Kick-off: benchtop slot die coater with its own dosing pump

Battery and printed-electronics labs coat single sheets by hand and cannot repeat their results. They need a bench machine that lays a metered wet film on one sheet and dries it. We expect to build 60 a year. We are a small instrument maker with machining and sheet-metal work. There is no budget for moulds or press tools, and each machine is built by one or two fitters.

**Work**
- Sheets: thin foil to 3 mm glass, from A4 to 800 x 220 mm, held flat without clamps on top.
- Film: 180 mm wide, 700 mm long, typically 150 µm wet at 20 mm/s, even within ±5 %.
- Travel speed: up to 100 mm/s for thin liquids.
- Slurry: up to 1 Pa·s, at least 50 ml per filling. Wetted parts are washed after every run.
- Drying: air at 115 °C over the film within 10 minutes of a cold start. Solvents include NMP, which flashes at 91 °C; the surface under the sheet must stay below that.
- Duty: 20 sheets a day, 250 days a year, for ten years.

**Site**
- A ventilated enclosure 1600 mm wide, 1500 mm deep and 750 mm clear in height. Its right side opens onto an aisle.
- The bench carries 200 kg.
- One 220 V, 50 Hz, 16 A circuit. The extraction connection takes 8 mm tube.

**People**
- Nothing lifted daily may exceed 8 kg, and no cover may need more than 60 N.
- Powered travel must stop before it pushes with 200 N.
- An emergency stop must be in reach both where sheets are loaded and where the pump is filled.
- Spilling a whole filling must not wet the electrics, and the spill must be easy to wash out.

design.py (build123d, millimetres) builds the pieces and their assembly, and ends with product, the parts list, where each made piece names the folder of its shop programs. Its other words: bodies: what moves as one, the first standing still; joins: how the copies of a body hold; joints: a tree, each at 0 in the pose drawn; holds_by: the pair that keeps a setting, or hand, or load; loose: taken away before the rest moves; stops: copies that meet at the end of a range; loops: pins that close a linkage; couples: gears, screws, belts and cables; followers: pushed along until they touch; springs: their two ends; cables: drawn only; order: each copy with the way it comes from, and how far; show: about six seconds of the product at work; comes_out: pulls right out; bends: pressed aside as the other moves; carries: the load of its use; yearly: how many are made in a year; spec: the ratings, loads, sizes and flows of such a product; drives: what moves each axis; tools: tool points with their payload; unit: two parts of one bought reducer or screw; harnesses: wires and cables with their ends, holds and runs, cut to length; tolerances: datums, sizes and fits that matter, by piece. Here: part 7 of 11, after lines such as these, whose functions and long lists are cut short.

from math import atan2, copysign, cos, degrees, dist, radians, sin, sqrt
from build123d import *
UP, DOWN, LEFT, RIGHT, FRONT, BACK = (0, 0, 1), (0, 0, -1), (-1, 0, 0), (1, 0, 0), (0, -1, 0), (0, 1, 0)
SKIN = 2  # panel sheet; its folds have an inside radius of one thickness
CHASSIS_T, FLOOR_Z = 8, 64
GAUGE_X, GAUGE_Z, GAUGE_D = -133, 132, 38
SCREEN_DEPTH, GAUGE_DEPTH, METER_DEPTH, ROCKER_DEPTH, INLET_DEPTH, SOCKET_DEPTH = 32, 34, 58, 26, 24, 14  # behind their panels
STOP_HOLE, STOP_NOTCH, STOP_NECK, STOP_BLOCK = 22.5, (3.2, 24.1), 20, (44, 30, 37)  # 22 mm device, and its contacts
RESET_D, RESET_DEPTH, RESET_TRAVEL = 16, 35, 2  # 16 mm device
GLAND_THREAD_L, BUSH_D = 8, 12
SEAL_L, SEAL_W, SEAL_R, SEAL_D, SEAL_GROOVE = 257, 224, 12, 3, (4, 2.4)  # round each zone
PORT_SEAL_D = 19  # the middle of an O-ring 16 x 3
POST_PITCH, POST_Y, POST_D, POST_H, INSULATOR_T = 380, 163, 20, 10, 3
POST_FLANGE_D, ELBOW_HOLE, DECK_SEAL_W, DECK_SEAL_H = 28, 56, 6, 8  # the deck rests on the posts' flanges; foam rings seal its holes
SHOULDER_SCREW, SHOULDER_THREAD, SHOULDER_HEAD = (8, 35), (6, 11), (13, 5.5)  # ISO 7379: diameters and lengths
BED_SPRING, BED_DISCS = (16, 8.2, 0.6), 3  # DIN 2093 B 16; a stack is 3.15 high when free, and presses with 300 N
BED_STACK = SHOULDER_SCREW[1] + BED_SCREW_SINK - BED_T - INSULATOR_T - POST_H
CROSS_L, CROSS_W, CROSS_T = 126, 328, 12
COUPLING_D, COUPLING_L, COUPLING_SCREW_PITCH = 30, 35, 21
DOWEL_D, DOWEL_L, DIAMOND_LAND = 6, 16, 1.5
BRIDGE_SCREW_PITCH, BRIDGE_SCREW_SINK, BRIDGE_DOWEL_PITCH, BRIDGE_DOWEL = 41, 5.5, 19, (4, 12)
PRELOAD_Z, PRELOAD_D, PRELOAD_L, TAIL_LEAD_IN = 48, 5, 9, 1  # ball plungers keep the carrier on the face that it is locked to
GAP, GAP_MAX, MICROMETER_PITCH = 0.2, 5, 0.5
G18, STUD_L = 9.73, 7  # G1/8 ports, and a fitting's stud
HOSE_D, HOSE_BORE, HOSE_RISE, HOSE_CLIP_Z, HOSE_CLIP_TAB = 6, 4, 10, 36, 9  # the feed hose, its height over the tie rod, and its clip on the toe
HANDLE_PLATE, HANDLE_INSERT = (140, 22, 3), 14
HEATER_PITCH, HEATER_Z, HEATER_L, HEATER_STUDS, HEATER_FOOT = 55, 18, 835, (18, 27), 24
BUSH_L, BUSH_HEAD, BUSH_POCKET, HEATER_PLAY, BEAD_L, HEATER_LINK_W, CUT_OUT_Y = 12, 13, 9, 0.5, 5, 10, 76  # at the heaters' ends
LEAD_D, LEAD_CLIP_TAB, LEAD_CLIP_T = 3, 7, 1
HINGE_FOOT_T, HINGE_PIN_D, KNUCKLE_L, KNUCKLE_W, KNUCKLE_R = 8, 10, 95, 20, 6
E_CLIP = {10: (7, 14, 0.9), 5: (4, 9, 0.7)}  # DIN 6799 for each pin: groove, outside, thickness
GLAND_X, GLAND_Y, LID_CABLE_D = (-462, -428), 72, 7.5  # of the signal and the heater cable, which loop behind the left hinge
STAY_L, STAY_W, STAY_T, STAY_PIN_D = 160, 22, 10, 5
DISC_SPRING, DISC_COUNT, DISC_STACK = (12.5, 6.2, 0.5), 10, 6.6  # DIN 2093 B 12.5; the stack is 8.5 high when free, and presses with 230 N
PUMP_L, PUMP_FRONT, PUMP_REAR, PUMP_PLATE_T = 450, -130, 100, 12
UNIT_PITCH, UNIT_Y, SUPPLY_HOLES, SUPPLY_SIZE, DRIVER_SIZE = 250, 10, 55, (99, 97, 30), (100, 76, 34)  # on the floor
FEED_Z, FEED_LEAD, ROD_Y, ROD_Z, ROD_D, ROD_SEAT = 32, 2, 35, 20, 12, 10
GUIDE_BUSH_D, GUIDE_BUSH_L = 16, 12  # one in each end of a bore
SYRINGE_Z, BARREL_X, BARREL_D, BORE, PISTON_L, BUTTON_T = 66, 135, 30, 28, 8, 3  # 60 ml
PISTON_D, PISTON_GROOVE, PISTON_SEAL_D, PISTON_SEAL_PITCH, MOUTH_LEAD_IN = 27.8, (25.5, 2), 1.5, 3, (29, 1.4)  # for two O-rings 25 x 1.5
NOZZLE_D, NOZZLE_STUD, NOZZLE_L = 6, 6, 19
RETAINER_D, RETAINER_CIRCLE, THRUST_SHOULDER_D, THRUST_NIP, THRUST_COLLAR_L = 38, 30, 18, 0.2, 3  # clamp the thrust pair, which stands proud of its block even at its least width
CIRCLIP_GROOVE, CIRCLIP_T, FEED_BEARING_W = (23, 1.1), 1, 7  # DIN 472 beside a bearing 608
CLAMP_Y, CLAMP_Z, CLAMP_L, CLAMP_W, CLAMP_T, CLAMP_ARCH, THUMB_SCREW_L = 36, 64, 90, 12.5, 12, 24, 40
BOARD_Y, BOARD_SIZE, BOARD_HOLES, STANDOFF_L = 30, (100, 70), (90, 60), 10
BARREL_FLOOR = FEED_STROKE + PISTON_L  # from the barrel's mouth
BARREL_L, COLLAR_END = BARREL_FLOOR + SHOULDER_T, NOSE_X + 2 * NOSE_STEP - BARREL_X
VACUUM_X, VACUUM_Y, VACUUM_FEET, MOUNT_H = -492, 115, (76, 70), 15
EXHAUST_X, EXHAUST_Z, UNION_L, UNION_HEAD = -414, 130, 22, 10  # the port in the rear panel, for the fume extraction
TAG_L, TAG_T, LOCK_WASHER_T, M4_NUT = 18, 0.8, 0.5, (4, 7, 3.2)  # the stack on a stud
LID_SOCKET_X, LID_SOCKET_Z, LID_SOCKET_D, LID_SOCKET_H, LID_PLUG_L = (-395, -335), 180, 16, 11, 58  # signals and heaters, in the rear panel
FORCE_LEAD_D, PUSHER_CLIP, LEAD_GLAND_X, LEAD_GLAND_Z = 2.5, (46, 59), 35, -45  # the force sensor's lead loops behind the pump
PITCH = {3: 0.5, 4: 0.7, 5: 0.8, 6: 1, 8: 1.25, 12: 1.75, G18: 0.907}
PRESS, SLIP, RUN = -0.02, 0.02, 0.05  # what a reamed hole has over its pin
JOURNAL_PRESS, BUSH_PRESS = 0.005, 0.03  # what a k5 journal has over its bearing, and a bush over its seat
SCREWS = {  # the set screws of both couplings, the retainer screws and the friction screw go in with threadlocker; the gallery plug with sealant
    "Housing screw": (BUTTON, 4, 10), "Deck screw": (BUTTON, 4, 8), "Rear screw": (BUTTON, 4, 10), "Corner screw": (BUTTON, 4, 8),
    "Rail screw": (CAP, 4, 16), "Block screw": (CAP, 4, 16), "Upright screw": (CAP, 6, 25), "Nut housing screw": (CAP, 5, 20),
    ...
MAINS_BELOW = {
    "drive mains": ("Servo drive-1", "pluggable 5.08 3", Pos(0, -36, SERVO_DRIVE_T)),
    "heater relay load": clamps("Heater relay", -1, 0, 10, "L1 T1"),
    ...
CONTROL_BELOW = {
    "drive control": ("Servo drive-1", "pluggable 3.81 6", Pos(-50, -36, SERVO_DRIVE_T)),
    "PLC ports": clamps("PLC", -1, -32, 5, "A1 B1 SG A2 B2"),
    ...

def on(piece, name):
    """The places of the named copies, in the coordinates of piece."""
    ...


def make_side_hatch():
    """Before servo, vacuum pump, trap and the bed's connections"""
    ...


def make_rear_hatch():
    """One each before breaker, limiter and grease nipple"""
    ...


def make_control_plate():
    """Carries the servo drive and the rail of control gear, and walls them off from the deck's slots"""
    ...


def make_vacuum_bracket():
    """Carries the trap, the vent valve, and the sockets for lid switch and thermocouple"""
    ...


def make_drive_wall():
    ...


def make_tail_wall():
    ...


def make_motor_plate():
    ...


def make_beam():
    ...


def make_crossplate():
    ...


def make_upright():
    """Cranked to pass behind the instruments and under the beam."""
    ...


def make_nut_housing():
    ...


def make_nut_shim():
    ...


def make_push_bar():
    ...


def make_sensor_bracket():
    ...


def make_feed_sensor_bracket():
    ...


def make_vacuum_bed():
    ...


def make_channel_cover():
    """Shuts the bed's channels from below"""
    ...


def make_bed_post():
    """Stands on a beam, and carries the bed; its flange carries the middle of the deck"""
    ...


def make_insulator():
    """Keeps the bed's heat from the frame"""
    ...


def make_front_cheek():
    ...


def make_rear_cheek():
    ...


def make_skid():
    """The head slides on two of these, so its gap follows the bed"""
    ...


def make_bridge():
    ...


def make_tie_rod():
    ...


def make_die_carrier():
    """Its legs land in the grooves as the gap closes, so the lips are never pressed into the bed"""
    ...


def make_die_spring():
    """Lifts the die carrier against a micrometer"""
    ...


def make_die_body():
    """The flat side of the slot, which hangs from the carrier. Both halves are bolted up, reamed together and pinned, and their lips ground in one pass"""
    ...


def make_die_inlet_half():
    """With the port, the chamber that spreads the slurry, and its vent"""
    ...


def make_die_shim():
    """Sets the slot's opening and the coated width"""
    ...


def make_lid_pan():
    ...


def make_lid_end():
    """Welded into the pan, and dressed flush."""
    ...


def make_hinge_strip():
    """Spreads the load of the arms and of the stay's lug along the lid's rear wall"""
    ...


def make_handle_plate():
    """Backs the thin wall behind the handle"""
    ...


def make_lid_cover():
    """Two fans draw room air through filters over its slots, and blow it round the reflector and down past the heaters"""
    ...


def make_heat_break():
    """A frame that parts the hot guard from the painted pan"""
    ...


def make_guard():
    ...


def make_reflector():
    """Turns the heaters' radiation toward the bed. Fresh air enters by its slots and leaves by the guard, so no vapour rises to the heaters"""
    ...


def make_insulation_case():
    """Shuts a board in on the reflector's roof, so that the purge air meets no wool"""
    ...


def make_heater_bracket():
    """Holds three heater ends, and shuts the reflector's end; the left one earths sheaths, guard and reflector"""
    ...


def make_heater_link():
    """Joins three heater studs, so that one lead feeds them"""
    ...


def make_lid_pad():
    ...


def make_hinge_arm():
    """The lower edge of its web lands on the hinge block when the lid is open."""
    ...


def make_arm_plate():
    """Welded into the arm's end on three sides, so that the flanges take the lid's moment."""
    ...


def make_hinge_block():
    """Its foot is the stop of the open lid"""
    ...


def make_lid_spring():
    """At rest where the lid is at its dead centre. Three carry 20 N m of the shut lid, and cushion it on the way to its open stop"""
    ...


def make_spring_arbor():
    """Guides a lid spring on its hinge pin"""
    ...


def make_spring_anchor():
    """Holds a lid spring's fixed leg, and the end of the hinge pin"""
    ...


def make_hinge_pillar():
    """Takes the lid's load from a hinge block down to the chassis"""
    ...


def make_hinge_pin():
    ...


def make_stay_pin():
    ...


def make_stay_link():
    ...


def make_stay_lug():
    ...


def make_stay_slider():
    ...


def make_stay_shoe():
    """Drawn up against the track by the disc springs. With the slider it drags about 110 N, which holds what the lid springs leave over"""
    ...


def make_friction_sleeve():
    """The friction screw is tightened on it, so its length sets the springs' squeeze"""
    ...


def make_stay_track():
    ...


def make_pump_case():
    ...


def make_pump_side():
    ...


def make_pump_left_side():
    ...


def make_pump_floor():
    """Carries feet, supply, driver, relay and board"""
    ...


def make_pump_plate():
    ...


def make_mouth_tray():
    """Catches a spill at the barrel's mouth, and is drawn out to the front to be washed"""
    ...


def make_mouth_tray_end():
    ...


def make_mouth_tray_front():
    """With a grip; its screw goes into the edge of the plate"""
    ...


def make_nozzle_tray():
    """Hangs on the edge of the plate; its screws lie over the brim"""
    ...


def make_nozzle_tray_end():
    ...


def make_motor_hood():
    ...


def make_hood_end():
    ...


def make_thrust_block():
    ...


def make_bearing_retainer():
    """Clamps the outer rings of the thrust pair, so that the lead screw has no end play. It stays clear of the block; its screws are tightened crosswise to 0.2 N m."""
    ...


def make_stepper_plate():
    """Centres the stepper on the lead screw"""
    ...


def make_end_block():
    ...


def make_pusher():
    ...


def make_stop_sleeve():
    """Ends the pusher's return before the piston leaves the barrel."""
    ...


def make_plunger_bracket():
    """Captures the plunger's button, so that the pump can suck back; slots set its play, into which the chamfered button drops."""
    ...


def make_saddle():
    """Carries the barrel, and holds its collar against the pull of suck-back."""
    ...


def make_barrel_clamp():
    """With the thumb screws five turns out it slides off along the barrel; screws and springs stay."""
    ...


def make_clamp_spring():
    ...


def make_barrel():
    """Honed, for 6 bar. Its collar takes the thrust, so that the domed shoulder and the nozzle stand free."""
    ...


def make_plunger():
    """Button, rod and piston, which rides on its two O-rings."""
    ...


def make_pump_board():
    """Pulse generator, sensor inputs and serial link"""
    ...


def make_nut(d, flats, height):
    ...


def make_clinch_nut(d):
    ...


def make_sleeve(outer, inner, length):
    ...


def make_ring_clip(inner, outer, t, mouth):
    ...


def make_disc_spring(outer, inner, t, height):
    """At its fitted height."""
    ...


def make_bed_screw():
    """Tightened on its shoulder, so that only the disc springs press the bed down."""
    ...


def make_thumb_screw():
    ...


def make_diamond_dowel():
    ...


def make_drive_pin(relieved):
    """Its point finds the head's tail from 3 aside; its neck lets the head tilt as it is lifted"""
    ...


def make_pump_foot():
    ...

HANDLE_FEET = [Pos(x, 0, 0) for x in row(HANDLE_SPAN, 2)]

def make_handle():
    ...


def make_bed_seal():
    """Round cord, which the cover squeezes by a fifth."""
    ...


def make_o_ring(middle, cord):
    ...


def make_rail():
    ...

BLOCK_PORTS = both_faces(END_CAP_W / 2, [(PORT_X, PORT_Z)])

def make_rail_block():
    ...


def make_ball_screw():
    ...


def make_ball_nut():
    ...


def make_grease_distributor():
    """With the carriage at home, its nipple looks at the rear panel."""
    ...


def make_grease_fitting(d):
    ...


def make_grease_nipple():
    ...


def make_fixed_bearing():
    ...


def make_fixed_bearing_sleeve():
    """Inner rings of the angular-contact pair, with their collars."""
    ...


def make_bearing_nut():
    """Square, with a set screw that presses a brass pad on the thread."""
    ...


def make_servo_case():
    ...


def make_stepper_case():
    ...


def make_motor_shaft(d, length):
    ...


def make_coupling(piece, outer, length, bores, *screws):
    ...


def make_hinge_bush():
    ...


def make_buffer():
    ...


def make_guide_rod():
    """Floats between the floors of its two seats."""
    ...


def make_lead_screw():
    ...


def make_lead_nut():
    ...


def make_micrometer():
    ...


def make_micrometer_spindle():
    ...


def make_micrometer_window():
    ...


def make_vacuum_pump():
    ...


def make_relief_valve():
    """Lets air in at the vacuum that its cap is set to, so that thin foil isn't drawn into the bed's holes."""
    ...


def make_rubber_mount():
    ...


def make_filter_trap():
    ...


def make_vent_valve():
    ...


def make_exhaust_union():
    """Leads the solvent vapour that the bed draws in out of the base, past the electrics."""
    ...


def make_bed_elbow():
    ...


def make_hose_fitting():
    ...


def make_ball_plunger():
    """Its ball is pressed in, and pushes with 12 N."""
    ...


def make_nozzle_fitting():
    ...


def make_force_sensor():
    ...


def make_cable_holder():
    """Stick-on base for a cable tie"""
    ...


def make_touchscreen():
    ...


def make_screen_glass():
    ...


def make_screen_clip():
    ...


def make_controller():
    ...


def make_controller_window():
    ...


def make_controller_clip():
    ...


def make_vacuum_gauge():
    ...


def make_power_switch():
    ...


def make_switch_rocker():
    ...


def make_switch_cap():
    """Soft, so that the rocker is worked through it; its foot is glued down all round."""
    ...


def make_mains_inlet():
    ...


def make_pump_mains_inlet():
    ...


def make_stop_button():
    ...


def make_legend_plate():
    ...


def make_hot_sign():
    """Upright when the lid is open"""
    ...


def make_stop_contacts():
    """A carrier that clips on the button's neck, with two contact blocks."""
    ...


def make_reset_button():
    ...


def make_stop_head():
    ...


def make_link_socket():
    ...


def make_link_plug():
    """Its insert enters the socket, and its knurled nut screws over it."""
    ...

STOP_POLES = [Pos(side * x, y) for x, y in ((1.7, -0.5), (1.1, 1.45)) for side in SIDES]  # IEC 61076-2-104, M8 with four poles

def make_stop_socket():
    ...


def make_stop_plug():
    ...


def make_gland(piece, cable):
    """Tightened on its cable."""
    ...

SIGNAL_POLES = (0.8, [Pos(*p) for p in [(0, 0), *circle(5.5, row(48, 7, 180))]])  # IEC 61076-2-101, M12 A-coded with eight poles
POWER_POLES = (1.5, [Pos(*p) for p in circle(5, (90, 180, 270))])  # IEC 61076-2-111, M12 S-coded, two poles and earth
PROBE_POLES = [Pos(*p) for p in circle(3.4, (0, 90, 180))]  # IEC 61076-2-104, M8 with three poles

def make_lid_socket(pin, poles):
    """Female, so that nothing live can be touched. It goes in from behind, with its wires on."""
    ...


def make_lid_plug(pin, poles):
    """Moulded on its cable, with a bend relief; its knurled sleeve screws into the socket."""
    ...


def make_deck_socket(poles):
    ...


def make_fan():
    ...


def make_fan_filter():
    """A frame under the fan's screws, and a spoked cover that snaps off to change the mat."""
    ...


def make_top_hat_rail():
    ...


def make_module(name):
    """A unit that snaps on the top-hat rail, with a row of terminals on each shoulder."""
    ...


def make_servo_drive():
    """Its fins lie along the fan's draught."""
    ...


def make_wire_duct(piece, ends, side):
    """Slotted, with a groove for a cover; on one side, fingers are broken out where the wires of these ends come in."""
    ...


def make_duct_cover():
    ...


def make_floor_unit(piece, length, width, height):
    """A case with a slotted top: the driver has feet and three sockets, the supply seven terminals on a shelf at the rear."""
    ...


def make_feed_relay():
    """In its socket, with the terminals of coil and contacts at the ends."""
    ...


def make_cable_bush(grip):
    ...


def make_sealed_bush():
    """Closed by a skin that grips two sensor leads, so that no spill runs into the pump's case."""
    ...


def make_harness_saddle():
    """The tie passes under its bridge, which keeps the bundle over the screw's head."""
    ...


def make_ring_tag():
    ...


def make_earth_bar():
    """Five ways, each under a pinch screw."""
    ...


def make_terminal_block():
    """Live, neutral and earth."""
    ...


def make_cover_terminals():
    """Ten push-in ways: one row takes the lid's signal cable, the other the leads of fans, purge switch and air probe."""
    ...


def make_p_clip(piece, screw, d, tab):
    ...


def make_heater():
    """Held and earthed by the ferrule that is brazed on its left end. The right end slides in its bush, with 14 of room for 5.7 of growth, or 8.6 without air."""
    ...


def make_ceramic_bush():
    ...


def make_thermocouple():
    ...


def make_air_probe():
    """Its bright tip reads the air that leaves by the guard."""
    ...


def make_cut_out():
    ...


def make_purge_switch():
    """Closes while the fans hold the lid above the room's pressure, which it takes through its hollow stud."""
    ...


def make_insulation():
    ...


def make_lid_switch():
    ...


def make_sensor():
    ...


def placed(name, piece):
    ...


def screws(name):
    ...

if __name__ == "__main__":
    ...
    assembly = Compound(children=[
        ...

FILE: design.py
        *placed("Side hatch", make_side_hatch()),  # Side hatch
        *placed("Rear hatch", make_rear_hatch()),  # Rear hatch
        *screws("Hatch screw"),  # Hatch screw
        *placed("Hatch nut", make_clinch_nut(4)),  # Hatch nut
        *placed("Touchscreen", make_touchscreen()),  # Touchscreen
        *placed("Screen glass", make_screen_glass()),  # Screen glass
        *placed("Screen clip", make_screen_clip()),  # Screen clip
        *placed("Power switch", make_power_switch()),  # Power switch
        *placed("Switch rocker", make_switch_rocker()),  # Switch rocker
        *placed("Switch cap", make_switch_cap()),  # Switch cap
        *placed("Controller", make_controller()),  # Controller
        *placed("Controller window", make_controller_window()),  # Controller window
        *placed("Controller clip", make_controller_clip()),  # Controller clip
        *placed("Vacuum gauge", make_vacuum_gauge()),  # Vacuum gauge
        *placed("Gauge ring", make_sleeve(46, GAUGE_D, 6)),  # Gauge ring
        *placed("Stop button", make_stop_button()),  # Stop button
        *placed("Stop head", make_stop_head()),  # Stop head
        *placed("Legend plate", make_legend_plate()),  # Legend plate
        *placed("Hot sign", make_hot_sign()),  # Hot sign
        *placed("Stop ring", make_sleeve(29, 22, 6)),  # Stop ring
        *placed("Stop contacts", make_stop_contacts()),  # Stop contacts
        *placed("Reset button", make_reset_button()),  # Reset button
        *placed("Reset cap", make_sleeve(13, 0, 7)),  # Reset cap
        *placed("Reset ring", make_sleeve(21, RESET_D, 5)),  # Reset ring
        *placed("Mains inlet", make_mains_inlet()),  # Mains inlet
        *placed("Pump mains inlet", make_pump_mains_inlet()),  # Pump mains inlet
        *placed("Link socket", make_link_socket()),  # Link socket
        *placed("Socket nut", make_nut(12, 18, 6)),  # Socket nut
        *placed("Link plug", make_link_plug()),  # Link plug
        *placed("Stop socket", make_stop_socket()),  # Stop socket
        *placed("Stop socket nut", make_nut(8, 13, 4)),  # Stop socket nut
        *placed("Stop plug", make_stop_plug()),  # Stop plug
        *placed("Fan", make_fan()),  # Fan
        *placed("Fan filter", make_fan_filter()),  # Fan filter
        *screws("Fan screw"),  # Fan screw
        *placed("Fan nut", make_nut(4, 7, 5)),  # Fan nut
        *placed("Exhaust union", make_exhaust_union()),  # Exhaust union
        *placed("Union nut", make_nut(16, 24, 8)),  # Union nut
        *placed("Gland", make_gland("Gland", LID_CABLE_D)),  # Gland
        *placed("Gland nut", make_nut(16, 22, 5)),  # Gland nut
        *placed("Lead gland", make_gland("Lead gland", FORCE_LEAD_D)),  # Lead gland
        *placed("Lead gland nut", make_nut(8, 13, 4)),  # Lead gland nut
        *placed("Lid socket", make_lid_socket(*SIGNAL_POLES)),  # Lid socket
        *placed("Lid plug", make_lid_plug(*SIGNAL_POLES)),  # Lid plug
        *placed("Heater socket", make_lid_socket(*POWER_POLES)),  # Heater socket
        *placed("Heater plug", make_lid_plug(*POWER_POLES)),  # Heater plug
        *placed("Lid socket nut", make_nut(LID_SOCKET_D, 24, 8)),  # Lid socket nut
        *placed("Switch socket", make_deck_socket(STOP_POLES)),  # Switch socket
        *placed("Probe socket", make_deck_socket(PROBE_POLES)),  # Probe socket
        *placed("Deck socket nut", make_nut(8, 13, 4)),  # Deck socket nut
        *placed("Rail", make_rail()),  # Rail
        *screws("Rail screw"),  # Rail screw
        *placed("Rail block", make_rail_block()),  # Rail block
        *screws("Block screw"),  # Block screw
        *placed("Crossplate", make_crossplate()),  # Crossplate
        *placed("Nut housing", make_nut_housing()),  # Nut housing
        *placed("Nut shim", make_nut_shim()),  # Nut shim
        *placed("Upright", make_upright()),  # Upright
        *screws("Upright screw"),  # Upright screw
        *screws("Nut housing screw"),  # Nut housing screw
        *placed("Ball nut", make_ball_nut()),  # Ball nut
        *screws("Ball nut screw"),  # Ball nut screw
        *placed("Grease distributor", make_grease_distributor()),  # Grease distributor
        *screws("Distributor screw"),  # Distributor screw
        *placed("Grease nipple", make_grease_nipple()),  # Grease nipple
        *placed("Nut fitting", make_grease_fitting(6)),  # Nut fitting
        *placed("Block fitting", make_grease_fitting(4)),  # Block fitting
        *placed("Ball screw", make_ball_screw()),  # Ball screw
        *placed("Drive wall", make_drive_wall()),  # Drive wall
        *placed("Tail wall", make_tail_wall()),  # Tail wall
        *placed("Motor plate", make_motor_plate()),  # Motor plate
        *screws("Frame screw"),  # Frame screw
        *placed("Frame dowel", make_sleeve(DOWEL_D, 0, DOWEL_L)),  # Frame dowel
        *placed("Diamond dowel", make_diamond_dowel()),  # Diamond dowel
        *placed("Fixed bearing", make_fixed_bearing()),  # Fixed bearing
        *placed("Fixed bearing sleeve", make_fixed_bearing_sleeve()),  # Fixed bearing sleeve
        *screws("Bearing screw"),  # Bearing screw
        *placed("Bearing nut", make_bearing_nut()),  # Bearing nut
        *placed("Tail bearing outer", make_sleeve(26, 15.2, 8)),  # Tail bearing outer
        *placed("Tail bearing inner", make_sleeve(15.1, 10, 8)),  # Tail bearing inner
        *placed("Servo case", make_servo_case()),  # Servo case
        *placed("Servo shaft", make_motor_shaft(14, 30)),  # Servo shaft
        *screws("Servo screw"),  # Servo screw
        *placed("Coupling", make_coupling("Coupling", COUPLING_D, COUPLING_L, (14, 10), "Hub screw", "Coupling screw")),  # Coupling
        *screws("Hub screw"),  # Hub screw
        *screws("Coupling screw"),  # Coupling screw
        *placed("Buffer", make_buffer()),  # Buffer
        *placed("Beam", make_beam()),  # Beam
        *screws("Beam screw"),  # Beam screw
        *placed("Push bar", make_push_bar()),  # Push bar
        *screws("Bar screw"),  # Bar screw
        *placed("Drive pin", make_drive_pin(False)),  # Drive pin
        *placed("Diamond drive pin", make_drive_pin(True)),  # Diamond drive pin
        *placed("Sensor bracket", make_sensor_bracket()),  # Sensor bracket
        *placed("Feed sensor bracket", make_feed_sensor_bracket()),  # Feed sensor bracket
        *screws("Sensor screw"),  # Sensor screw
        *placed("Sensor", make_sensor()),  # Sensor
        *placed("Sensor nut", make_nut(8, 13, 4)),  # Sensor nut
        *placed("Vacuum bed", make_vacuum_bed()),  # Vacuum bed
        *placed("Channel cover", make_channel_cover()),  # Channel cover
        *placed("Bed seal", make_bed_seal()),  # Bed seal
        *placed("Port seal", make_o_ring(PORT_SEAL_D, SEAL_D)),  # Port seal
        *screws("Gallery plug"),  # Gallery plug
        *screws("Cover screw"),  # Cover screw
        *placed("Bed elbow", make_bed_elbow()),  # Bed elbow
        *placed("Bed post", make_bed_post()),  # Bed post
        *placed("Insulator", make_insulator()),  # Insulator
        *placed("Bed spring", make_disc_spring(*BED_SPRING, BED_STACK / BED_DISCS)),  # Bed spring
        *placed("Bed screw", make_bed_screw()),  # Bed screw
        *placed("Thermocouple", make_thermocouple()),  # Thermocouple
        *placed("Deck seal", make_sleeve(POST_D + 2 * DECK_SEAL_W, POST_D, DECK_SEAL_H)),  # Deck seal
        *placed("Elbow seal", make_sleeve(ELBOW_HOLE + 2 * DECK_SEAL_W, ELBOW_HOLE, DECK_SEAL_H)),  # Elbow seal
        *placed("Vacuum pump", make_vacuum_pump()),  # Vacuum pump
        *placed("Relief valve", make_relief_valve()),  # Relief valve
        *placed("Rubber mount", make_rubber_mount()),  # Rubber mount
        *placed("Mount washer", make_sleeve(8, 4.3, LOCK_WASHER_T)),  # Mount washer
        *screws("Mount screw"),  # Mount screw
        *placed("Control plate", make_control_plate()),  # Control plate
        *placed("Vacuum bracket", make_vacuum_bracket()),  # Vacuum bracket
        *screws("Panel screw"),  # Panel screw
        *placed("Filter trap", make_filter_trap()),  # Filter trap
        *placed("Vent valve", make_vent_valve()),  # Vent valve
        *screws("Valve screw"),  # Valve screw
        *placed("Top-hat rail", make_top_hat_rail()),  # Top-hat rail
        *placed("Servo drive", make_servo_drive()),  # Servo drive
        *placed("Wire duct", make_wire_duct("Wire duct", CONTROL_BELOW, 1)),  # Wire duct
        *placed("Mains duct", make_wire_duct("Mains duct", MAINS_BELOW, -1)),  # Mains duct
        *placed("Duct cover", make_duct_cover()),  # Duct cover
        *screws("Duct screw"),  # Duct screw
        *placed("Harness saddle", make_harness_saddle()),  # Harness saddle
        *screws("Harness screw"),  # Harness screw
        *screws("Gear screw"),  # Gear screw
        *screws("Top-hat screw"),  # Top-hat screw
        *placed("Gear nut", make_clinch_nut(4)),  # Gear nut
        *placed("PLC", make_module("PLC")),  # PLC
        *placed("Pump relay", make_module("Pump relay")),  # Pump relay
        *placed("Supply", make_module("Supply")),  # Supply
        *placed("Heater relay", make_module("Heater relay")),  # Heater relay
        *placed("Contactor", make_module("Contactor")),  # Contactor
        *placed("Breaker", make_module("Breaker")),  # Breaker
        *placed("Safety relay", make_module("Safety relay")),  # Safety relay
        *placed("Lid relay", make_module("Lid relay")),  # Lid relay
        *placed("Heater contactor", make_module("Heater contactor")),  # Heater contactor
        *placed("Limiter", make_module("Limiter")),  # Limiter
        *placed("Run-on module", make_module("Run-on module")),  # Run-on module
        *placed("Terminal strip", make_module("Terminal strip")),  # Terminal strip
        *placed("Control terminals", make_module("Control terminals")),  # Control terminals
        *placed("Earth bar", make_earth_bar()),  # Earth bar
        *screws("Earth screw"),  # Earth screw
        *placed("Earth tag", make_ring_tag()),  # Earth tag
        *placed("Earth stud", make_sleeve(4, 0, 8)),  # Earth stud
        *placed("Toothed washer", make_sleeve(8, 4.3, LOCK_WASHER_T)),  # Toothed washer
        *placed("Earth nut", make_nut(*M4_NUT)),  # Earth nut
        *placed("Cable bush", make_cable_bush(PUMP_PLATE_T)),  # Cable bush
        *placed("Sealed bush", make_sealed_bush()),  # Sealed bush
        *placed("Cable holder", make_cable_holder()),  # Cable holder
        *placed("Deck grommet", make_cable_bush(SKIN)),  # Deck grommet
        *placed("Front cheek", make_front_cheek()),  # Front cheek
        *placed("Rear cheek", make_rear_cheek()),  # Rear cheek
        *placed("Skid", make_skid()),  # Skid
        *placed("Bridge", make_bridge()),  # Bridge
        *screws("Bridge screw"),  # Bridge screw
        *placed("Bridge dowel", make_sleeve(BRIDGE_DOWEL[0], 0, BRIDGE_DOWEL[1])),  # Bridge dowel
        *placed("Tie rod", make_tie_rod()),  # Tie rod
        *screws("Tie screw"),  # Tie screw
        *placed("Hose clip", make_p_clip("Hose clip", "Hose clip screw", HOSE_D, HOSE_CLIP_TAB)),  # Hose clip
        *screws("Hose clip screw"),  # Hose clip screw
        *placed("Micrometer", make_micrometer()),  # Micrometer
        *placed("Micrometer spindle", make_micrometer_spindle()),  # Micrometer spindle
        *placed("Micrometer window", make_micrometer_window()),  # Micrometer window
        *screws("Stem screw"),  # Stem screw
        *screws("Lock screw"),  # Lock screw
        *placed("Ball plunger", make_ball_plunger()),  # Ball plunger
        *placed("Die spring", make_die_spring()),  # Die spring
        *placed("Die carrier", make_die_carrier()),  # Die carrier
        *placed("Die body", make_die_body()),  # Die body
        *placed("Die shim", make_die_shim()),  # Die shim
        *placed("Die inlet half", make_die_inlet_half()),  # Die inlet half
        *screws("Die bolt"),  # Die bolt
        *placed("Die dowel", make_sleeve(5, 0, 16)),  # Die dowel
        *screws("Hanger screw"),  # Hanger screw
        *placed("Vent washer", make_sleeve(10, 5.3, 1)),  # Vent washer
        *screws("Vent screw"),  # Vent screw
        *placed("Hose fitting", make_hose_fitting()),  # Hose fitting
        *placed("Hinge block", make_hinge_block()),  # Hinge block
        *placed("Hinge bush", make_hinge_bush()),  # Hinge bush
        *screws("Hinge screw"),  # Hinge screw
        *placed("Hinge nut", make_clinch_nut(6)),  # Hinge nut
        *placed("Hinge pillar", make_hinge_pillar()),  # Hinge pillar
        *screws("Pillar screw"),  # Pillar screw
        *placed("Hinge arm", make_hinge_arm()),  # Hinge arm
        *placed("Arm plate", make_arm_plate()),  # Arm plate
        *placed("Hinge pin", make_hinge_pin()),  # Hinge pin
        *placed("Hinge clip", make_ring_clip(*E_CLIP[HINGE_PIN_D], 6)),  # Hinge clip
        *placed("Lid spring", make_lid_spring()),  # Lid spring
        *placed("Spring arbor", make_spring_arbor()),  # Spring arbor
        *placed("Spring anchor", make_spring_anchor()),  # Spring anchor
        *screws("Anchor screw"),  # Anchor screw
        *screws("Arm screw"),  # Arm screw
        *placed("Hinge strip", make_hinge_strip()),  # Hinge strip
        *placed("Terminal block", make_terminal_block()),  # Terminal block
        *screws("Terminal screw"),  # Terminal screw
        *placed("Lead clip", make_p_clip("Lead clip", "Clip screw", LEAD_D, LEAD_CLIP_TAB)),  # Lead clip
        *screws("Clip screw"),  # Clip screw
        *placed("Cover clip", make_p_clip("Lead clip", "Clip screw", LEAD_D, LEAD_CLIP_TAB)),  # Cover clip
        *placed("Cover terminals", make_cover_terminals()),  # Cover terminals
        *placed("Cover stud", make_sleeve(3, 0, 8)),  # Cover stud
        *placed("Cover nut", make_nut(3, 5.5, 2.4)),  # Cover nut
        *placed("Lid pan", make_lid_pan()),  # Lid pan
        *placed("Lid end", make_lid_end()),  # Lid end
        *placed("Lid cover", make_lid_cover()),  # Lid cover
        *screws("Lid screw"),  # Lid screw
        *placed("Lid nut", make_clinch_nut(4)),  # Lid nut
        *placed("Purge fan", make_fan()),  # Purge fan
        *screws("Purge screw"),  # Purge screw
        *placed("Purge nut", make_nut(4, 7, 5)),  # Purge nut
        *placed("Purge switch", make_purge_switch()),  # Purge switch
        *placed("Heat break", make_heat_break()),  # Heat break
        *placed("Guard", make_guard()),  # Guard
        *placed("Reflector", make_reflector()),  # Reflector
        *placed("Insulation", make_insulation()),  # Insulation
        *placed("Insulation case", make_insulation_case()),  # Insulation case
        *screws("Casing screw"),  # Casing screw
        *placed("Casing nut", make_nut(*M4_NUT)),  # Casing nut
        *placed("Air probe", make_air_probe()),  # Air probe
        *placed("Heater bracket", make_heater_bracket()),  # Heater bracket
        *screws("Face screw"),  # Face screw
        *placed("Face nut", make_nut(*M4_NUT)),  # Face nut
        *placed("Ceramic bush", make_ceramic_bush()),  # Ceramic bush
        *placed("Bush nut", make_nut(12, 18, 6)),  # Bush nut
        *placed("Heater", make_heater()),  # Heater
        *placed("Ceramic bead", make_sleeve(12, 4.3, BEAD_L)),  # Ceramic bead
        *placed("Heater link", make_heater_link()),  # Heater link
        *placed("Terminal nut", make_nut(*M4_NUT)),  # Terminal nut
        *placed("Ring terminal", make_ring_tag()),  # Ring terminal
        *placed("Terminal lock nut", make_nut(*M4_NUT)),  # Terminal lock nut
        *placed("Heater earth stud", make_sleeve(4, 0, 10)),  # Heater earth stud
        *placed("Heater earth washer", make_sleeve(8, 4.3, LOCK_WASHER_T)),  # Heater earth washer
        *placed("Heater earth nut", make_nut(*M4_NUT)),  # Heater earth nut
        *placed("Cut-out", make_cut_out()),  # Cut-out
        *placed("Probe nut", make_nut(6, 10, 3)),  # Probe nut
        *placed("Lid pad", make_lid_pad()),  # Lid pad
        *screws("Pad screw"),  # Pad screw
        *placed("Handle", make_handle()),  # Handle
        *placed("Handle plate", make_handle_plate()),  # Handle plate
        *screws("Handle screw"),  # Handle screw
        *placed("Stay lug", make_stay_lug()),  # Stay lug
        *screws("Lug screw"),  # Lug screw
        *placed("Stay link", make_stay_link()),  # Stay link
        *placed("Stay pin", make_stay_pin()),  # Stay pin
        *placed("Stay clip", make_ring_clip(*E_CLIP[STAY_PIN_D], 3.4)),  # Stay clip
        *placed("Stay track", make_stay_track()),  # Stay track
        *placed("Stay slider", make_stay_slider()),  # Stay slider
        *placed("Stay shoe", make_stay_shoe()),  # Stay shoe
        *placed("Friction sleeve", make_friction_sleeve()),  # Friction sleeve
        *placed("Disc spring", make_disc_spring(*DISC_SPRING, DISC_STACK / DISC_COUNT)),  # Disc spring
        *screws("Friction screw"),  # Friction screw
        *placed("Magnet", make_sleeve(6, 0, 3)),  # Magnet
        *placed("Lid switch", make_lid_switch()),  # Lid switch
        *screws("Switch screw"),  # Switch screw
        *placed("Pump case", make_pump_case()),  # Pump case
        *placed("Pump plate", make_pump_plate()),  # Pump plate
        *placed("Pump side", make_pump_side()),  # Pump side
        *placed("Pump left side", make_pump_left_side()),  # Pump left side
        *placed("Pump floor", make_pump_floor()),  # Pump floor
        *placed("Pump foot", make_pump_foot()),  # Pump foot
        *screws("Foot screw"),  # Foot screw
        *placed("Floor nut", make_clinch_nut(5)),  # Floor nut
        *screws("Case screw"),  # Case screw
        *placed("Case nut", make_clinch_nut(4)),  # Case nut
        *screws("Plate screw"),  # Plate screw
        *placed("Pump supply", make_floor_unit("Pump supply", *SUPPLY_SIZE)),  # Pump supply
        *placed("Stepper driver", make_floor_unit("Stepper driver", *DRIVER_SIZE)),  # Stepper driver
        *placed("Feed relay", make_feed_relay()),  # Feed relay
        *screws("Unit screw"),  # Unit screw
        *placed("Unit stud", make_sleeve(4, 0, 10)),  # Unit stud
        *placed("Unit nut", make_nut(*M4_NUT)),  # Unit nut
        *placed("Pump board", make_pump_board()),  # Pump board
        *screws("Board screw"),  # Board screw
        *placed("Standoff", make_sleeve(4.2, 3, STANDOFF_L)),  # Standoff
        *placed("Thrust block", make_thrust_block()),  # Thrust block
        *placed("Stepper plate", make_stepper_plate()),  # Stepper plate
        *placed("End block", make_end_block()),  # End block
        *screws("Pedestal screw"),  # Pedestal screw
        *placed("Motor hood", make_motor_hood()),  # Motor hood
        *placed("Hood end", make_hood_end()),  # Hood end
        *screws("Hood screw"),  # Hood screw
        *placed("Guide rod", make_guide_rod()),  # Guide rod
        *placed("Guide bush", make_sleeve(GUIDE_BUSH_D + BUSH_PRESS, ROD_D + RUN, GUIDE_BUSH_L)),  # Guide bush
        *placed("Pusher", make_pusher()),  # Pusher
        *placed("Pusher clip", make_p_clip("Pusher clip", "Pusher clip screw", FORCE_LEAD_D, LEAD_CLIP_TAB)),  # Pusher clip
        *screws("Pusher clip screw"),  # Pusher clip screw
        *placed("Lead screw", make_lead_screw()),  # Lead screw
        *placed("Lead nut", make_lead_nut()),  # Lead nut
        *screws("Feed nut screw"),  # Feed nut screw
        *placed("Thrust bearing outer", make_sleeve(22, 12.6, FEED_BEARING_W)),  # Thrust bearing outer
        *placed("Thrust bearing inner", make_sleeve(12.5, 8, FEED_BEARING_W)),  # Thrust bearing inner
        *placed("Bearing retainer", make_bearing_retainer()),  # Bearing retainer
        *screws("Retainer screw"),  # Retainer screw
        *placed("Thrust collar", make_sleeve(12, 8 + RUN, THRUST_COLLAR_L)),  # Thrust collar
        *placed("Feed bearing outer", make_sleeve(22, 12.6, 7)),  # Feed bearing outer
        *placed("Feed bearing inner", make_sleeve(12.5, 8, 7)),  # Feed bearing inner
        *placed("Circlip", make_ring_clip(18.5, CIRCLIP_GROOVE[0], CIRCLIP_T, 4)),  # Circlip
        *placed("Stop sleeve", make_stop_sleeve()),  # Stop sleeve
        *placed("Thrust nut", make_nut(8, 13, 9.2)),  # Thrust nut
        *placed("Stepper case", make_stepper_case()),  # Stepper case
        *placed("Stepper shaft", make_motor_shaft(8, 21)),  # Stepper shaft
        *screws("Stepper screw"),  # Stepper screw
        *placed("Feed coupling", make_coupling("Feed coupling", 24, 26, (8, 6), "Feed grub")),  # Feed coupling
        *screws("Feed grub"),  # Feed grub
        *placed("Plunger bracket", make_plunger_bracket()),  # Plunger bracket
        *screws("Bracket screw"),  # Bracket screw
        *placed("Barrel", make_barrel()),  # Barrel
        *placed("Plunger", make_plunger()),  # Plunger
        *placed("Piston seal", make_o_ring((BORE + PISTON_GROOVE[0]) / 2, PISTON_SEAL_D)),  # Piston seal
        *placed("Nozzle fitting", make_nozzle_fitting()),  # Nozzle fitting
        *placed("Force sensor", make_force_sensor()),  # Force sensor
        *placed("Saddle", make_saddle()),  # Saddle
        *screws("Saddle screw"),  # Saddle screw
        *placed("Barrel clamp", make_barrel_clamp()),  # Barrel clamp
        *placed("Clamp spring", make_clamp_spring()),  # Clamp spring
        *placed("Thumb screw", make_thumb_screw()),  # Thumb screw
        *placed("Mouth tray", make_mouth_tray()),  # Mouth tray
        *placed("Mouth tray end", make_mouth_tray_end()),  # Mouth tray end
        *placed("Mouth tray front", make_mouth_tray_front()),  # Mouth tray front
        *placed("Nozzle tray", make_nozzle_tray()),  # Nozzle tray
        *placed("Nozzle tray end", make_nozzle_tray_end()),  # Nozzle tray end
        *screws("Tray screw"),  # Tray screw
    ])


# ---------------------------------------------------------------- product
GREEN, BRIGHT = "#2ea650 paint", "aluminium"
SHEET, STEEL, ALLOY, STAINLESS, WETTED = "steel DC01", "mild steel S235", "aluminium 6061-T6", "stainless steel 304", "stainless steel 316L"
MADE = [  # material, finish, pieces
    (SHEET, GREEN, ["Housing", "Deck", "Rear panel", "Side hatch", "Rear hatch", "Lid pan", "Lid end", "Lid cover",
                    "Pump case", "Pump side", "Pump left side", "Pump floor", "Motor hood", "Hood end"]),
    ("galvanised steel DX51D", "zinc steel", ["Control plate", "Vacuum bracket", "Sensor bracket", "Feed sensor bracket"]),
    (STEEL, "zinc steel", ["Chassis", "Beam", "Hinge pillar", "Hinge strip", "Handle plate"]),
    (ALLOY, BRIGHT, ["Drive wall", "Tail wall", "Motor plate", "Crossplate", "Upright", "Nut housing", "Hinge block", "Stay link", "Stay track",
                     "Vacuum bed", "Channel cover", "Pump plate", "Thrust block", "Stepper plate", "End block", "Pusher", "Barrel clamp", "Spring anchor"]),
    (ALLOY, "black anodised", ["Front cheek", "Rear cheek", "Bridge", "Stay lug"]),
    (STAINLESS, "stainless steel", ["Guard", "Reflector", "Heater bracket", "Hinge arm", "Arm plate", "Plunger bracket", "Push bar",
                                    "Gutter", "Gutter end", "Gutter front", "Gutter runner", "Insulation case", "Nut shim", "Heater link", "Bearing retainer",
                                    "Mouth tray", "Mouth tray end", "Mouth tray front", "Nozzle tray", "Nozzle tray end"]),
    ("stainless steel 303", "stainless steel", ["Bed post", "Tie rod", "Die carrier", "Hinge pin", "Stay pin", "Friction sleeve"]),
    (WETTED, "stainless steel", ["Die body", "Die inlet half", "Die shim", "Barrel", "Plunger"]),
    ("spring steel", "blackened steel", ["Die spring", "Clamp spring", "Lid spring"]),
    ("brass C360", "brass", ["Stay shoe"]),
    ("brass C360", "nickel", ["Stay slider"]),
    ("PEEK", "#a8a284 plastic", ["Insulator", "Saddle"]),
    ("acetal (POM)", "black plastic", ["Stop sleeve", "Spring arbor"]),
    ("PTFE", "white plastic", ["Lid pad"]),
    ("PTFE slideway liner", "dark grey plastic", ["Skid"]),
    ("mica sheet", "#b9b2a0 plastic", ["Heat break"]),
    ("FR4", "green plastic", ["Pump board"]),
]

STANDARD = {
    "ISO4032 M12": ["Foot nut"], "ISO4032 M4": ["Face nut", "Casing nut", "Terminal nut", "Terminal lock nut", "Earth nut", "Heater earth nut", "Unit nut"], "ISO4032 M3": ["Brush nut", "Cover nut"],
    "ISO10511 M4": ["Fan nut", "Purge nut"], "STUD M4x8": ["Earth stud"], "STUD M4x10": ["Unit stud", "Heater earth stud"], "STUD M3x8": ["Brush stud", "Cover stud"],
    "ISO4035 M6": ["Probe nut"], "ISO4035 M8x1": ["Sensor nut", "Stop socket nut", "Deck socket nut", "Lead gland nut"], "ISO7040 M8": ["Thrust nut"],
    "ISO4035 M12x1": ["Socket nut", "Bush nut"], "ISO4035 M16x1.5": ["Union nut", "Lid socket nut"],
    "CLINCH M4": ["Corner nut", "Deck nut", "Gear nut", "Lid nut", "Case nut", "Hatch nut", "Gutter nut"],
    "CLINCH M5": ["Floor nut"], "CLINCH M6": ["Hinge nut"], "STANDOFF M3x10": ["Standoff"],
    "ISO2338 6x16": ["Frame dowel"], "ISO2338 5x16": ["Die dowel"], "ISO2338 4x12": ["Bridge dowel"],
    "DIN6799 7": ["Hinge clip"], "DIN6799 4": ["Stay clip"],
    "NYLON M5": ["Vent washer"], "MAGNET 6x3": ["Magnet"],
    "BEARING 6000": ["Tail bearing outer", "Tail bearing inner"], "BEARING 608": ["Feed bearing outer", "Feed bearing inner"],
}
A2 = {"material": "stainless steel", "finish": "stainless steel"}
RUSTLESS = ("Die dowel", "Face nut", "Casing nut", "Bush nut", "Probe nut", "Terminal nut", "Terminal lock nut", "Heater earth stud", "Heater earth nut")  # in slurry or heat
SPECIAL = {**dict.fromkeys(RUSTLESS, A2), **dict.fromkeys(("Brush stud", "Cover stud"), {"finish": GREEN})}  # these studs are pressed in before their sheets are coated
BLACK_SCREWS = ("Bridge screw", "Bar screw", "Bracket screw", "Lock screw", "Stem screw", "Lid screw")


def point(place, x=0, y=0, z=0):
    return [round(v, 3) for v in (place * Pos(x, y, z)).position]


def heading(place, way=UP):
    return [round(v, 6) for v in (place * Pos(*way)).position - place.position]


def thread(male, d, pitch, start, end, place=Location()):
    return {"male": male, "d": d, "pitch": pitch, "from": point(place, z=start), "to": point(place, z=end)}


def tapped(piece, name, start, end, which=slice(None)):
    """The threads that a bought piece has for the named screws, between two depths under their heads."""
    d = SCREWS[name][1]
    return [thread(False, d, PITCH[d], -start, -end, place) for place in on(piece, name)[which]]


def bought(what, finish, material, grams, *threads):
    return {"bought": what, "finish": finish, "material": material, "grams": grams, **({"threads": list(threads)} if threads else {})}


PORTS = {  # the threads that made pieces have for fittings and feet
    "Die inlet half": {"threads": [thread(False, G18, PITCH[G18], 0, -9, on("Die inlet half", "Hose fitting")[0])]},
    "Barrel": {"threads": [thread(False, NOZZLE_D, PITCH[NOZZLE_D], BARREL_L, BARREL_FLOOR)]},
    "Chassis": {"threads": [thread(False, 12, PITCH[12], FLOOR_Z - CHASSIS_T, FLOOR_Z, place) for place in on("Chassis", "Levelling foot")]},
}
SERVO, STEPPER = "AC servo motor 60 frame 220 V 200 W 0.64 N m with encoder", "stepper motor NEMA 23 24 V 2.8 A 1.8 N m"
BALL_SCREW, LEAD_SCREW = "ball screw 16 x 10 with flanged nut, ends machined", "lead screw Tr12x2 with bronze nut, ends machined"
MICROMETER, FK12 = "digital micrometer head 0-25 mm, stem 12, with spindle lock", "fixed bearing unit FK12"
SCREEN, CONTROLLER = "touchscreen 5 inch 24 V 5 W", "temperature controller 48 x 48 220 V 5 W"
ROCKER, STOP = "rocker switch, two poles, 250 V 16 A, snap-in", "emergency stop button 22 mm, latching"
RESET, BRUSH = "push button 16 mm 24 V, blue, one make contact", "strip brush 920, PP bristles, stainless back 4 x 4 with five lugs"
LID_CONNECTORS = {"Lid": "A-coded, 8 poles, screened", "Heater": "S-coded, 2 poles and earth, 630 V 16 A"}
THRUST_PAIR = "angular contact bearing 708, 8 x 22 x 7, of a pair matched back to back"
BOUGHT = {
    "Levelling foot": bought("levelling foot M12, pad 47", "chrome", "steel", 190, thread(True, 12, PITCH[12], 24, FLOOR_Z + 8)),
    "Pump foot": bought("rubber foot 50 x 20 with steel washer", "black rubber", "rubber", 30),
    "Handle": bought("bow handle 100, M6 inserts", "black plastic", "bakelite", 45, *[thread(False, 6, PITCH[6], 0, HANDLE_INSERT, foot) for foot in HANDLE_FEET]),
    "Thumb screw": bought("knurled thumb screw DIN 464 M4x40", "stainless steel", "stainless steel", 11, thread(True, 4, 0.7, 0, -THUMB_SCREW_L)),
    "Diamond dowel": bought("diamond locating pin 6 m6 x 16, hardened and ground", "steel", "steel", 3),
    "Drive pin": bought("ball-end locating pin 6 m6, pointed, stainless, hardened and ground", "stainless steel", "stainless steel", 3),
    "Diamond drive pin": bought("ball-end locating pin 6 m6, pointed, diamond, stainless, hardened and ground", "stainless steel", "stainless steel", 3),
    "Deck seal": bought("self-adhesive ring 32 x 20 x 8, closed-cell silicone foam", "black rubber", "foam", 1.2),
    "Elbow seal": bought("self-adhesive ring 68 x 56 x 8, closed-cell silicone foam", "black rubber", "foam", 2.8),
    "Gland": bought("cable gland M16x1.5 for 5 to 9, silicone seal", "nickel", "brass", 22, thread(True, 16, 1.5, 0, -GLAND_THREAD_L)),
    "Gland nut": bought("gland lock nut M16x1.5", "nickel", "brass", 7, thread(False, 16, 1.5, 0, 5)),
    "Lead gland": bought("cable gland M8x1 for 2 to 3.5", "nickel", "brass", 7, thread(True, 8, 1, 0, -GLAND_THREAD_L)),
    **{f"{name} socket": bought(f"panel socket M12, female, rear-mounted, {kind}", "nickel", "brass", 22, thread(True, LID_SOCKET_D, 1.5, -SKIN, LID_SOCKET_H), thread(False, 12, 1, LID_SOCKET_H, 3))
       for name, kind in LID_CONNECTORS.items()},
    **{f"{name} plug": bought(f"moulded cable plug M12, {kind}", "black plastic", "PA6", 14, thread(True, 12, 1, 4, LID_SOCKET_H)) for name, kind in LID_CONNECTORS.items()},
    "Switch socket": bought("panel socket M8, female, 4 poles", "nickel", "brass", 8, thread(True, 8, 1, 0, -SOCKET_DEPTH)),
    "Probe socket": bought("panel socket M8, female, 3 poles, type K contacts", "nickel", "brass", 8, thread(True, 8, 1, 0, -SOCKET_DEPTH)),
    "Rail": bought("profile rail 15 x 940", "steel", "steel", 1360),
    "Rail block": bought("linear guide block 15, square, with wipers and side grease ports", "steel", "steel", 180,
                         *tapped("Rail block", "Block screw", CROSS_T, CROSS_T + 5, slice(4)), *[thread(False, 4, PITCH[4], 0, -5, port) for port in BLOCK_PORTS]),
    "Ball screw": bought(BALL_SCREW, "steel", "steel", 1450, thread(True, 12, 1, -24, -37)),
    "Ball nut": bought(BALL_SCREW, "steel", "steel", 240, thread(False, 6, 1, 0, -6, on("Ball nut", "Nut fitting")[0])),
    "Grease nipple": bought("grease nipple DIN 71412 A M6", "zinc steel", "steel", 3, thread(True, 6, 1, 0, -5)),
    "Grease distributor": bought("grease distributor, five metered outlets for tube 4", "brass", "brass", 180,
                                 thread(False, 6, 1, 0, -6, on("Grease distributor", "Grease nipple")[0])),
    "Nut fitting": bought("lubrication fitting M6 for tube 4", "nickel", "brass", 4, thread(True, 6, PITCH[6], 0, -4)),
    "Block fitting": bought("lubrication fitting M4 for tube 4", "nickel", "brass", 4, thread(True, 4, PITCH[4], 0, -4)),
    "Fixed bearing": bought(FK12, "blackened steel", "steel", 190),
    "Fixed bearing sleeve": bought(FK12, "steel", "steel", 50),
    "Bearing nut": bought("bearing lock nut M12x1, square 19, with set screw", "blackened steel", "steel", 13, thread(False, 12, 1, 0, 8)),
    "Servo case": bought(SERVO, "black paint", "aluminium", 900),
    "Servo shaft": bought(SERVO, "steel", "steel", 60),
    "Coupling": bought("flexible coupling 30 x 35, bores 14 and 10", BRIGHT, "aluminium", 55,
                       *tapped("Coupling", "Hub screw", 0, 7.5), *tapped("Coupling", "Coupling screw", 0, 9.5)),
    "Buffer": bought("rubber buffer 12 x 6, stud M4", "black rubber", "rubber", 3, thread(True, 4, 0.7, 0, -10)),
    "Hinge bush": bought("flanged plain bush 10 x 12 x 12, bronze lined with PTFE", "bronze", "bronze", 4.5),
    "Disc spring": {**bought("disc spring DIN 2093 B 12.5 x 6.2 x 0.5, free height 0.85", "blackened steel", "spring steel", 0.36), "flexible": True},
    "Bed spring": {**bought("disc spring DIN 2093 B 16 x 8.2 x 0.6, free height 1.05", "blackened steel", "spring steel", 0.7), "flexible": True},
    "Bed screw": bought("shoulder screw ISO 7379 8 x 35, M6", "stainless steel", "stainless steel", 22,
                        thread(True, SHOULDER_THREAD[0], PITCH[SHOULDER_THREAD[0]], -SHOULDER_SCREW[1], -SHOULDER_SCREW[1] - SHOULDER_THREAD[1])),
    "Sensor": bought("inductive sensor M8 24 V, range 2 on all metals", "stainless steel", "stainless steel", 15, thread(True, 8, 1, -15, 15)),
    "Lid switch": bought("magnetic safety switch 24 V, two reed contacts, in a screw-down housing", "black plastic", "PA6", 18),
    "Micrometer": bought(MICROMETER, "#2c2c30 plastic", "steel", 130, thread(False, 8, MICROMETER_PITCH, 50, 75)),
    "Micrometer spindle": bought(MICROMETER, "#38383c paint", "steel", 75, thread(True, 8, MICROMETER_PITCH, 52, 77)),
    "Micrometer window": bought(MICROMETER, "#b4b6ba plastic", "glass", 1),
    "Hose fitting": bought("compression fitting G1/8 for tube 6, stainless 316, with PTFE sealing ring", "stainless steel", "stainless steel 316", 21, thread(True, G18, PITCH[G18], 0, -7)),
    "Bed elbow": bought("push-in elbow G1/8 for tube 8, FKM seals", "nickel", "brass", 30, thread(True, G18, PITCH[G18], 0, -STUD_L)),
    "Exhaust union": bought("push-in bulkhead union M16x1.5 for tube 8, FKM seals", "nickel", "brass", 42, thread(True, 16, 1.5, 0, -UNION_L)),
    "Bed seal": bought("O-ring cord 3 mm, FKM, joined", "black rubber", "rubber FKM", 12),
    "Port seal": bought("ORING 16x3", "black rubber", "rubber FKM", 0.8),
    "Piston seal": bought("ORING 25x1.5", "black rubber", "rubber EPDM", 0.2),
    "Nozzle fitting": bought("compression fitting M6 for tube 6, stainless 316, with PTFE sealing ring", "stainless steel", "stainless steel 316", 9,
                             thread(True, NOZZLE_D, PITCH[NOZZLE_D], 0, -NOZZLE_STUD)),
    "Slot brush": {**bought(BRUSH, "black plastic", "PP", 16), "flexible": True},
    "Brush back": bought(BRUSH, "stainless steel", "stainless steel", 70),
    "Force sensor": bought("button load cell 19 x 8, 1000 N, 5 V, amplified", "stainless steel", "stainless steel", 12),
    "Thrust bearing outer": bought(THRUST_PAIR, "steel", "steel", 8),
    "Thrust bearing inner": bought(THRUST_PAIR, "steel", "steel", 4),
    "Thrust collar": bought("ground spacer ring 8 x 12 x 3", "steel", "steel", 1.5),
    "Hose clip": bought("P-clip 6, stainless", "stainless steel", "stainless steel", 2),
    "Ball plunger": bought("spring ball plunger M5 x 9 with thread lock", "blackened steel", "steel", 1.2, thread(True, PRELOAD_D, PITCH[PRELOAD_D], 0.4, PRELOAD_L + 0.4)),
    "Cable holder": bought("self-adhesive cable tie base 20 x 20", "white plastic", "PA6", 1),
    "Vacuum pump": bought("oil-free diaphragm vacuum pump 220 V 60 W 20 l/min", "grey paint", "aluminium", 2300,
                          thread(False, G18, PITCH[G18], 0, -8, on("Vacuum pump", "Relief valve")[0])),
    "Relief valve": bought("vacuum relief valve G1/8, set to 180 mbar", "brass", "brass", 32, thread(True, G18, PITCH[G18], 0, -7)),
    "Rubber mount": bought("rubber mount 15 x 15, M4 stud and thread", "black rubber", "rubber", 8, thread(True, 4, 0.7, 0, -7), thread(False, 4, 0.7, MOUNT_H, MOUNT_H - 6)),
    "Filter trap": bought("vacuum filter with catch bowl, push-in 8", "grey plastic", "PP", 110, *tapped("Filter trap", "Valve screw", SKIN, 12, slice(2))),
    "Vent valve": bought("3/2 solenoid valve 24 V 3 W, push-in 8", "black plastic", "aluminium", 130, *tapped("Vent valve", "Valve screw", SKIN, 12, slice(2, 4))),
    "Vacuum gauge": bought("panel vacuum gauge 40, -1 to 0 bar", "#e2e6e2 paint", "steel", 70, thread(True, GAUGE_D, 1, 0, -22)),
    "Gauge ring": bought("ring nut M38x1", "black plastic", "PA6", 4, thread(False, GAUGE_D, 1, 0, 6)),
    "Touchscreen": bought(SCREEN, "#74777e plastic", "ABS", 300),
    "Screen glass": bought(SCREEN, "#4c4b54 plastic", "glass", 22),
    "Screen clip": bought("panel mounting clip with jack screw", "zinc steel", "steel", 5),
    "Controller": bought(CONTROLLER, "#d5dad6 plastic", "PC", 115),
    "Controller window": bought(CONTROLLER, "#40302f plastic", "PC", 2),
    "Controller clip": bought("panel mounting clip for meter 48", "white plastic", "acetal", 8),
    "Power switch": bought(ROCKER, "#efe6be plastic", "PA6", 14),
    "Switch rocker": bought(ROCKER, "#efe6be plastic", "PA6", 2),
    "Switch cap": {**bought("clear silicone splash cap for rocker switch 25 x 34, with flat foot", "#dfe3e0 plastic", "rubber", 3), "flexible": True},
    "Mains inlet": bought("mains inlet C20 250 V 16 A, snap-in", "black plastic", "PA6", 18),
    "Pump mains inlet": bought("mains inlet C14 with fuse 250 V 2 A, snap-in", "black plastic", "PA6", 18),
    "Stop button": bought(STOP, "black plastic", "PA6", 14, thread(True, 22, 1, -SKIN, -STOP_NECK)),
    "Stop contacts": bought("clip-on carrier with two break contacts for a 22 mm stop button", "dark grey plastic", "PA6", 30),
    "Reset button": bought(RESET, "black plastic", "PA6", 9, thread(True, RESET_D, 1, 0, -RESET_DEPTH)),
    "Reset cap": bought(RESET, "blue plastic", "PA6", 1),
    "Reset ring": bought("ring nut M16x1", "black plastic", "PA6", 1, thread(False, RESET_D, 1, 0, 5)),
    "Stop head": bought(STOP, "red plastic", "PA6", 14),
    "Legend plate": bought("legend plate 60, hole 22", "yellow plastic", "ABS", 2.5),
    "Hot sign": bought("hot-surface sign ISO 7010 W017, side 50, aluminium, self-adhesive", "yellow paint", "aluminium", 1.5),
    "Stop ring": bought("ring nut M22x1", "black plastic", "PA6", 2, thread(False, 22, 1, 0, 6)),
    "Link socket": bought("panel socket M12, 5 poles", "nickel", "brass", 18, thread(True, 12, 1, 0, -SOCKET_DEPTH), thread(True, 12, 1, 5, 14)),
    "Link plug": bought("cable plug M12, 5 poles", "black plastic", "PA6", 8, thread(False, 12, 1, 7, 14)),
    "Stop socket": bought("panel socket M8, 4 poles", "nickel", "brass", 8, thread(True, 8, 1, 0, -SOCKET_DEPTH), thread(True, 8, 1, 4, 12)),
    "Stop plug": bought("cable plug M8, 4 poles", "black plastic", "PA6", 5, thread(False, 8, 1, 6, 12)),
    "Fan": bought("fan 80 x 25 24 V 2 W", "black plastic", "PBT", 80),
    "Fan filter": bought("filter for fan 80, with snap-on cover and G3 mat", "black plastic", "PA6", 22),
    "Top-hat rail": bought("DIN rail 35 x 7.5 x 520", "zinc steel", "steel", 180),
    "Wire duct": bought("slotted wiring duct 30 x 25", "grey plastic", "PVC", 85),
    "Mains duct": bought("slotted wiring duct 20 x 25", "grey plastic", "PVC", 70),
    "Duct cover": bought("snap-on cover for wiring duct 20", "grey plastic", "PVC", 40),
    "Servo drive": bought("servo drive 220 V 200 W", "dark grey plastic", "aluminium", 800),
    "PLC": bought("PLC 24 V 6 W, 14 inputs, 10 outputs, pulse output, RS-485", "light grey plastic", "PC", 350),
    "Pump relay": bought("relay 24 V coil, 250 V 8 A, on rail socket", "blue plastic", "PA6", 60),
    "Supply": bought("rail power supply 220 V to 24 V 60 W", "grey plastic", "PC", 190),
    "Heater relay": bought("solid-state relay 250 V 20 A with heat sink", "black plastic", "aluminium", 260),
    "Contactor": bought("contactor 24 V coil, four poles 250 V 25 A", "light grey plastic", "PA6", 220),
    "Breaker": bought("circuit breaker with residual current trip, two poles, 16 A 30 mA", "white plastic", "PA6", 210),
    "Safety relay": bought("safety relay 24 V 2 W, two channels, monitored reset", "yellow plastic", "PA6", 160),
    "Lid relay": bought("safety relay 24 V 2 W, two channels", "yellow plastic", "PA6", 160),
    "Heater contactor": bought("contactor 24 V coil, two poles 250 V 20 A, with mirror contact", "light grey plastic", "PA6", 220),
    "Limiter": bought("safety temperature limiter 24 V 3 W for type K, settable, with manual reset", "light grey plastic", "PC", 150),
    "Run-on module": bought("capacitor buffer module 24 V, 1 kJ", "grey plastic", "PC", 300),
    "Terminal strip": bought("rail terminals 2.5 mm2: four fused and one live, bridged; three neutral, bridged; four earth", "grey plastic", "PA6", 160),
    "Control terminals": bought("push-in rail terminals 7 x 1.5 mm2, three tiers, two of them bridged, with earth foot", "grey plastic", "PA6", 70),
    **dict.fromkeys(("Toothed washer", "Mount washer"), bought("toothed lock washer DIN 6797 M4", "zinc steel", "spring steel", 0.15)),
    "Heater earth washer": bought("toothed lock washer DIN 6797 M4, stainless", "stainless steel", "stainless steel", 0.15),
    "Cable bush": bought("snap-in grommet 12, grip 12", "black plastic", "PA6", 1),
    "Sealed bush": bought("closed rubber grommet 12, grip 12, for two leads 3.5", "black rubber", "rubber EPDM", 1),
    "Deck grommet": bought("snap-in grommet 12, grip 2", "black plastic", "PA6", 0.5),
    "Harness saddle": bought("screw-down cable tie saddle 20 x 12", "white plastic", "PA6", 1.2),
    "Earth bar": bought("earth bar 9 x 9, five ways", "brass", "brass", 52),
    "Earth tag": bought("ring terminal M4, earth", "tin", "copper", 1),
    "Ring terminal": bought("ring terminal M4, high temperature", "nickel", "steel", 1),
    "Terminal block": bought("ceramic terminal block, three poles, 250 V 16 A", "white plastic", "steatite", 26),
    **dict.fromkeys(("Lead clip", "Cover clip"), bought("P-clip 3, stainless", "stainless steel", "stainless steel", 1.2)),
    "Pusher clip": bought("P-clip 2.5, nylon", "white plastic", "PA6", 0.2),
    "Cover terminals": bought("push-in terminal block, ten ways 1.5 mm2, with flanges and two bridges, 125 C", "grey plastic", "PBT", 22),
    "Heater": bought("finned heating element 8 x 835, fins 24, 220 V 650 W, ferrule M12x1", "stainless steel", "stainless steel", 390, thread(True, 12, 1, BUSH_POCKET, BUSH_POCKET - BUSH_L),
                     thread(True, 4, 0.7, BUSH_POCKET - BUSH_L, -HEATER_STUDS[0]), thread(True, 4, 0.7, HEATER_L, HEATER_L + HEATER_STUDS[1])),
    "Ceramic bush": bought("steatite lead-through bush M12x1", "white plastic", "steatite", 9, thread(True, 12, 1, 0, -12)),
    "Ceramic bead": bought("steatite terminal bead 12 x 5", "white plastic", "steatite", 1.3),
    "Purge fan": bought("fan 80 x 25 24 V 3 W, all metal, 85 m3/h free, 70 Pa shut off", "black paint", "aluminium", 150),
